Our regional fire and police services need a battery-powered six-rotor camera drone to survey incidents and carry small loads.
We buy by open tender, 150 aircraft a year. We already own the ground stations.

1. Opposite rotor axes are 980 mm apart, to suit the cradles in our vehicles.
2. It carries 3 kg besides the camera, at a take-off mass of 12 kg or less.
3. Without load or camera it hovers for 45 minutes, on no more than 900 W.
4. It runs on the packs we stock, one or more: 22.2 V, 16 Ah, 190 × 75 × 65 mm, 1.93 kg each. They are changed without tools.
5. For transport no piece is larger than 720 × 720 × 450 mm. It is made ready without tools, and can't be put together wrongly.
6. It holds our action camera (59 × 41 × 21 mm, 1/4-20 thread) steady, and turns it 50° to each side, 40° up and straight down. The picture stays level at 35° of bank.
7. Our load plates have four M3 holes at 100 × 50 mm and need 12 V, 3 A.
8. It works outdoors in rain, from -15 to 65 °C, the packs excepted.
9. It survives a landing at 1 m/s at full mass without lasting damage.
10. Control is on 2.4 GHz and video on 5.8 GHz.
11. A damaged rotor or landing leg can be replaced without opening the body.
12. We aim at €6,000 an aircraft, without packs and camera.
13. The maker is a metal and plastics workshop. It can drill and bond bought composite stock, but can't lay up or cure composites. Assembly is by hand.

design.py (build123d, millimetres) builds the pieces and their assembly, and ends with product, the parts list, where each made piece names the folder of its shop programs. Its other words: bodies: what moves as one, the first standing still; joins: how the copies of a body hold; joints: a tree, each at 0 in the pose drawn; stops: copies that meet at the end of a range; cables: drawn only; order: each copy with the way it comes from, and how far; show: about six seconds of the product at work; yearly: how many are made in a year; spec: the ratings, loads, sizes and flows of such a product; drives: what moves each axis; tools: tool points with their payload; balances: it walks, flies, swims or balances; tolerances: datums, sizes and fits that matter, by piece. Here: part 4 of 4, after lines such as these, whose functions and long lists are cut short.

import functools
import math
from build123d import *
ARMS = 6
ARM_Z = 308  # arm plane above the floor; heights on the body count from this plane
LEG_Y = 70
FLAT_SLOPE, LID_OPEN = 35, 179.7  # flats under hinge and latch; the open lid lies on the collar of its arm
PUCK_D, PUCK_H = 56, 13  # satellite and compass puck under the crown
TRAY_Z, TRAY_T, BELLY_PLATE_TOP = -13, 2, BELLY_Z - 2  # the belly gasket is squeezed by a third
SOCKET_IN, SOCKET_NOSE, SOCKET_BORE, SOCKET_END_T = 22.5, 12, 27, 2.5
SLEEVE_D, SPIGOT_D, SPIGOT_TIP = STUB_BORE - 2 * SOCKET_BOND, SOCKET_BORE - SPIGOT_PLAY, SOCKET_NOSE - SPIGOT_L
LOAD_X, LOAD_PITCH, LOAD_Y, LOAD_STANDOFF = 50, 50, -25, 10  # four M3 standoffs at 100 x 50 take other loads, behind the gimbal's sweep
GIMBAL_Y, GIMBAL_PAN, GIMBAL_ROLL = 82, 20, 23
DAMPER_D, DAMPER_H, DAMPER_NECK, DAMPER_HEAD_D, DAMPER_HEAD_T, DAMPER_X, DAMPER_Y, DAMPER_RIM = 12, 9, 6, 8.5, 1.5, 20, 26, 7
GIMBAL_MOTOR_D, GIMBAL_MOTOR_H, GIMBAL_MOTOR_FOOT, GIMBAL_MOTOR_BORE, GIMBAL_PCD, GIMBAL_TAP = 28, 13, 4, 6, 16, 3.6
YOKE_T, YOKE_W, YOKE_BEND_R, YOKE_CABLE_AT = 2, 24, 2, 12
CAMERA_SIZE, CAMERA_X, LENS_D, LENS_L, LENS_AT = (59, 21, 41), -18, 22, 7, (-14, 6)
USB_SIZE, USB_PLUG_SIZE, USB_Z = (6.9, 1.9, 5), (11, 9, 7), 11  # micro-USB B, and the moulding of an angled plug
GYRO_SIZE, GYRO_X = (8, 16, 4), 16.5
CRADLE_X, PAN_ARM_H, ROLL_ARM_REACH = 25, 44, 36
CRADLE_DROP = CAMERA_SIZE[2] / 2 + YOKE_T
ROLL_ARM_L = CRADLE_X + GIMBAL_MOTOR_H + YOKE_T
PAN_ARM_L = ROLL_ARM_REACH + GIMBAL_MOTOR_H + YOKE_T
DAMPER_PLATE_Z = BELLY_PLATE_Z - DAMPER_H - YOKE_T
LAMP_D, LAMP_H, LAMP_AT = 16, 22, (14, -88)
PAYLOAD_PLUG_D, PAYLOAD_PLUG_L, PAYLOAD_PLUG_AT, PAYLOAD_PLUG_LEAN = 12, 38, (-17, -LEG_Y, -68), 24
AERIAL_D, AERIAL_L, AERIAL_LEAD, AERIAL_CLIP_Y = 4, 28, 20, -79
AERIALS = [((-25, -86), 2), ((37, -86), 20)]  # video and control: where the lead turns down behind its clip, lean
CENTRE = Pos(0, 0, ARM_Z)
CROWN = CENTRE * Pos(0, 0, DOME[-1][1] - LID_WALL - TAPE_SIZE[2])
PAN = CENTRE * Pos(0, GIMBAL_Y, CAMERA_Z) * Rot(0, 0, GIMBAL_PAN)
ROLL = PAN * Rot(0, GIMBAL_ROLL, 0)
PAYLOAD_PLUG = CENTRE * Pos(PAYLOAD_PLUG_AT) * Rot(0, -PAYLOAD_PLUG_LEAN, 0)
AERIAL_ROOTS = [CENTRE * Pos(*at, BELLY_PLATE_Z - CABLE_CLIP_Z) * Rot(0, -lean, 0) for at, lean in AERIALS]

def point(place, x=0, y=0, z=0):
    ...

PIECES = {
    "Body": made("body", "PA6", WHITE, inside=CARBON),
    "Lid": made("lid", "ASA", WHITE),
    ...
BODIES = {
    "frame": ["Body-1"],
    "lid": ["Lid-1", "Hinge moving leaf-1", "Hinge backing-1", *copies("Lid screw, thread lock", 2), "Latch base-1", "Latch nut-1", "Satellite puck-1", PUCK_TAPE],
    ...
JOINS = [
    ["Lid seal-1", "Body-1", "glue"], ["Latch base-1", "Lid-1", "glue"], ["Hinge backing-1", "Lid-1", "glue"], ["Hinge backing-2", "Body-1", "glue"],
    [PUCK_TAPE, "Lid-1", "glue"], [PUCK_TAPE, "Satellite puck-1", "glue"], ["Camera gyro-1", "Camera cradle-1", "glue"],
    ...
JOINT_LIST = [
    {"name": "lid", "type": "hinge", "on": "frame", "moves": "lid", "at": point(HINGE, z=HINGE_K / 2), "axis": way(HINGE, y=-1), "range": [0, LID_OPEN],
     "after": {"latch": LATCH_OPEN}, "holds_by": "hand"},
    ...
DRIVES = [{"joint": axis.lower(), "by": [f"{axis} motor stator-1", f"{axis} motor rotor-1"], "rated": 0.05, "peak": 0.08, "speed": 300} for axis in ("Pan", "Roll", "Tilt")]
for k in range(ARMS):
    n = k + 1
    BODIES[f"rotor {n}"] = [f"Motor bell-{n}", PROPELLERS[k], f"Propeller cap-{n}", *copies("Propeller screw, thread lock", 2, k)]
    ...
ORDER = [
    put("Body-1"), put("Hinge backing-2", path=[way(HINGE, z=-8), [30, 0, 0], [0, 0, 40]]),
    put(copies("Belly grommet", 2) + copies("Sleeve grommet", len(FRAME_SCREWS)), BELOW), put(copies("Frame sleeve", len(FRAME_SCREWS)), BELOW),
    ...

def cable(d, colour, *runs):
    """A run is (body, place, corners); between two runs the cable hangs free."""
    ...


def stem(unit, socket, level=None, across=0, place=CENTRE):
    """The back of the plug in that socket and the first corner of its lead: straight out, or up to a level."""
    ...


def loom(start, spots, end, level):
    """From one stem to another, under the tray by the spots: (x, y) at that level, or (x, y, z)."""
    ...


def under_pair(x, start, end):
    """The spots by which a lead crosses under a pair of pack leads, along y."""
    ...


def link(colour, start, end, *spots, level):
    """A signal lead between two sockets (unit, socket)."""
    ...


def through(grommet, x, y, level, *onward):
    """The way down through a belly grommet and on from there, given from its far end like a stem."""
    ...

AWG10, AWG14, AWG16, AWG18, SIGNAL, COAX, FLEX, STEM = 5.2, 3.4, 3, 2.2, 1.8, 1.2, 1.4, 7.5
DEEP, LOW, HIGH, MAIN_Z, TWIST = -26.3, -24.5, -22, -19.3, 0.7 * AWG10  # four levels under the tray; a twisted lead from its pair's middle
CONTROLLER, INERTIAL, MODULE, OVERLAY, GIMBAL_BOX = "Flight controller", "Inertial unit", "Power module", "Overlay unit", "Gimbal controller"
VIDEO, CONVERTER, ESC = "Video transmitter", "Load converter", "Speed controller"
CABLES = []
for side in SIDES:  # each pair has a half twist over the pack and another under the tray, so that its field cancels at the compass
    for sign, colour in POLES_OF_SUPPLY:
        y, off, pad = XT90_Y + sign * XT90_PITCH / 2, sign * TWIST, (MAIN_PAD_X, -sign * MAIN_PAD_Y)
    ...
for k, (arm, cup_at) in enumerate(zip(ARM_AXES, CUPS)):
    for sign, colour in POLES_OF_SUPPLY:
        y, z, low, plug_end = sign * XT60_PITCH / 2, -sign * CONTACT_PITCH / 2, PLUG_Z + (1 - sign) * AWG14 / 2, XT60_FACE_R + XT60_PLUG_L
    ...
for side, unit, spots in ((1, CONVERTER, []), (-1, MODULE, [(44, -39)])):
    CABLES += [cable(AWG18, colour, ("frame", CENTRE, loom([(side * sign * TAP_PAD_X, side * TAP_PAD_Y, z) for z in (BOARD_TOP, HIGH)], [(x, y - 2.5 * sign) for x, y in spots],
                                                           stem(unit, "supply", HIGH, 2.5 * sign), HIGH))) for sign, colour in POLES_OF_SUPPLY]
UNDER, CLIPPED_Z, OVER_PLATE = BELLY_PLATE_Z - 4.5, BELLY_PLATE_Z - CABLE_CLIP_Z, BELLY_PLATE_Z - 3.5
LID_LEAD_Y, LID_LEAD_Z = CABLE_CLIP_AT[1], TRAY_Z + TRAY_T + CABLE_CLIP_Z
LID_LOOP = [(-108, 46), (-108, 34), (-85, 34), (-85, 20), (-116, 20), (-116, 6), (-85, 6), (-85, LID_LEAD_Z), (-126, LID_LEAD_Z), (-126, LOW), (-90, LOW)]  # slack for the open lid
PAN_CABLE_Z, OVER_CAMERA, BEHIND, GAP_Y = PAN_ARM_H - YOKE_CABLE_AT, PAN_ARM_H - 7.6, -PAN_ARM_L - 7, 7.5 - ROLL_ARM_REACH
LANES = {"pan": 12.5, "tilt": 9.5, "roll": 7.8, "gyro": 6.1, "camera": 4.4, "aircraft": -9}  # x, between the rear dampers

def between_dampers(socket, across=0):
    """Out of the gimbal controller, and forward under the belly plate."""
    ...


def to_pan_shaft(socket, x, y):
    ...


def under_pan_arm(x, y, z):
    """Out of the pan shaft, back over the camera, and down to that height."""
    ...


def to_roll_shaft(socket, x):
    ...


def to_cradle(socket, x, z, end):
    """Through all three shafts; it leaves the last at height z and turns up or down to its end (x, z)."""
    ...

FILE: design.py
CABLES += [
    link("black", (MODULE, "controller"), (CONTROLLER, "supply"), level=LOW), link("black", (MODULE, "overlay"), (OVERLAY, "supply"), (60, -47.5), (-50, -47.5), level=HIGH),
    link("black", (CONTROLLER, "inertial"), (INERTIAL, "controller"), (30, -22), (-32, -22), *under_pair(-38.5, -11, 6), level=HIGH), link("blue", (OVERLAY, "video"), (VIDEO, "overlay"), level=LOW),
    link("red", (CONVERTER, "video"), (VIDEO, "supply"), (32, 23), (-30, 18), *under_pair(-42.5, 4, -8), level=LOW),
    cable(AWG18, "black", ("lid", CENTRE, [(-PUCK_D / 2 + 1, LID_LEAD_Y, point(CROWN, z=-9)[2] - ARM_Z), (-70, LID_LEAD_Y, 73), (-92, LID_LEAD_Y, 63)]),
          ("frame", CENTRE, [*[(x, LID_LEAD_Y, z) for x, z in LID_LOOP], *stem(INERTIAL, "puck", LOW)[::-1]])),
    *[cable(SIGNAL, colour, ("frame", CENTRE, loom(stem(unit, "gimbal", HIGH), spots, through(LEG_Y, x, y, HIGH, (x - 4, GIMBAL_Y - DAMPER_Y + 3, OVER_PLATE), *between_dampers("aircraft", x)[::-1]), HIGH)))
      for unit, colour, spots, x, y in ((CONVERTER, "red", [(24, 47)], 1.8, -0.5), (CONTROLLER, "black", under_pair(36.5, -6, 17), 0, 1),
                                        (VIDEO, "blue", under_pair(-36.5, -13, 8), -1.8, -0.5))],
    cable(FLEX, "black", ("frame", CENTRE, [*between_dampers("pan"), (LANES["pan"], LEG_Y - 4, OVER_PLATE), (21, GIMBAL_Y, OVER_PLATE), (21, GIMBAL_Y, DAMPER_PLATE_Z - 2),
                                            (GIMBAL_MOTOR_D / 2, GIMBAL_Y, DAMPER_PLATE_Z - 2)])),
    cable(FLEX, "black", to_pan_shaft("roll", 0, -1.4),
          ("pan arm", PAN, [*under_pan_arm(0, -1.4, OVER_CAMERA)[:2], (0, 4 - PAN_ARM_L, OVER_CAMERA), (0, 4 - PAN_ARM_L, GIMBAL_MOTOR_D / 2)])),
    cable(FLEX, "black", *to_roll_shaft("tilt", 1.5), ("roll arm", ROLL, [(1.5, -ROLL_ARM_REACH, 0), (1.5, GAP_Y, 0), (ROLL_ARM_L - 4, GAP_Y, 0), (ROLL_ARM_L - 4, -GIMBAL_MOTOR_D / 2, 0)])),
    cable(FLEX, "black", *to_cradle("gyro", 0, -0.8, (GYRO_X, YOKE_T - CRADLE_DROP + GYRO_SIZE[2]))),
    cable(FLEX, "black", *to_cradle("camera", -1.5, 0.8, (CAMERA_X + (CAMERA_SIZE[0] + USB_PLUG_SIZE[2]) / 2, USB_Z - USB_PLUG_SIZE[1] / 2))),
    cable(AWG18, "red", ("frame", CENTRE, loom(stem(CONVERTER, "payload", DEEP - 1), [(58, 2, DEEP), (36, -10)],
                                               through(-LEG_Y, -1.4, 1, HIGH, point(CENTRE.inverse() * PAYLOAD_PLUG, z=11), PAYLOAD_PLUG_AT), HIGH))),
    cable(FLEX, "black", ("frame", CENTRE, loom(stem(CONTROLLER, "lamp", LOW), [(22, -46)],
                                                through(-LEG_Y, 1.6, 1, LOW, (LAMP_AT[0], -LEG_Y, UNDER), (LAMP_AT[0], LAMP_AT[1] + LAMP_D / 2, UNDER)), LOW))),
    *[cable(COAX, "grey", ("frame", CENTRE, loom(stem(unit, "aerial", LOW), [(14 * side, -46)], through(
        -LEG_Y, side, -1.6, LOW, (x, AERIAL_CLIP_Y + 6.5, CLIPPED_Z), *[point(CENTRE.inverse() * root, z=z) for z in (0, -AERIAL_LEAD)]), LOW)))
      for unit, side, ((x, _), _), root in zip((VIDEO, CONTROLLER), (-1, 1), AERIALS, AERIAL_ROOTS)],
]

SPIN = [f"rotor {k + 1}" for k in range(ARMS)]
product = {
    "name": "Hexacopter camera drone, 980 mm wheelbase",
    "yearly": 150,
    "pieces": PIECES,
    "bodies": BODIES,
    "joins": JOINS,
    "joints": JOINT_LIST,
    "stops": [{"joint": "lid", "at": LID_OPEN, "between": ["Lid-1", "Collar-4"]}],
    "drives": DRIVES,
    "tools": [{"on": "Belly plate-1", "at": point(CENTRE, 0, LOAD_Y, BELLY_PLATE_TOP - LOAD_STANDOFF), "payload_kg": 3}],
    "balances": True,
    "cables": CABLES,
    "order": ORDER,
    "show": [
        {"move": {**dict.fromkeys(SPIN, 720), "pan": -GIMBAL_PAN, "roll": -GIMBAL_ROLL}, "seconds": 1.5, "steady": True},
        {"move": {**dict.fromkeys(SPIN, 2160), "tilt": -90, "pan": 35}, "seconds": 1.5, "steady": True},
        {"move": {**dict.fromkeys(SPIN, 3600), "tilt": 20, "pan": -70, "roll": -50}, "seconds": 1.5, "steady": True},
        {"move": {**dict.fromkeys(SPIN, 5040), "tilt": 0, "pan": 0, "roll": 0}, "seconds": 1.5, "steady": True}],
    "tolerances": {
        "Arm socket": {"general": "ISO 2768-mK", "features": [{"at": [SOCKET_BORE / 2, 0, 0], "size": "H8", "ra": 0.8}]},
        "Arm spigot": {"general": "ISO 2768-mK", "features": [{"at": [SPIGOT_D / 2, 0, 0], "size": "js8", "ra": 0.8}]}},
    # As made it weighs 8.5 kg and its cables 0.2, so with 3 kg of payload it stays under 12; it hovers for about 43 minutes, and for 41 with the camera.
    "spec": {"grams": 8500, "volts": 22.2, "watts": 900, "run_hours": 0.75, "celsius": [-15, 65], "use": "outdoor"},
}
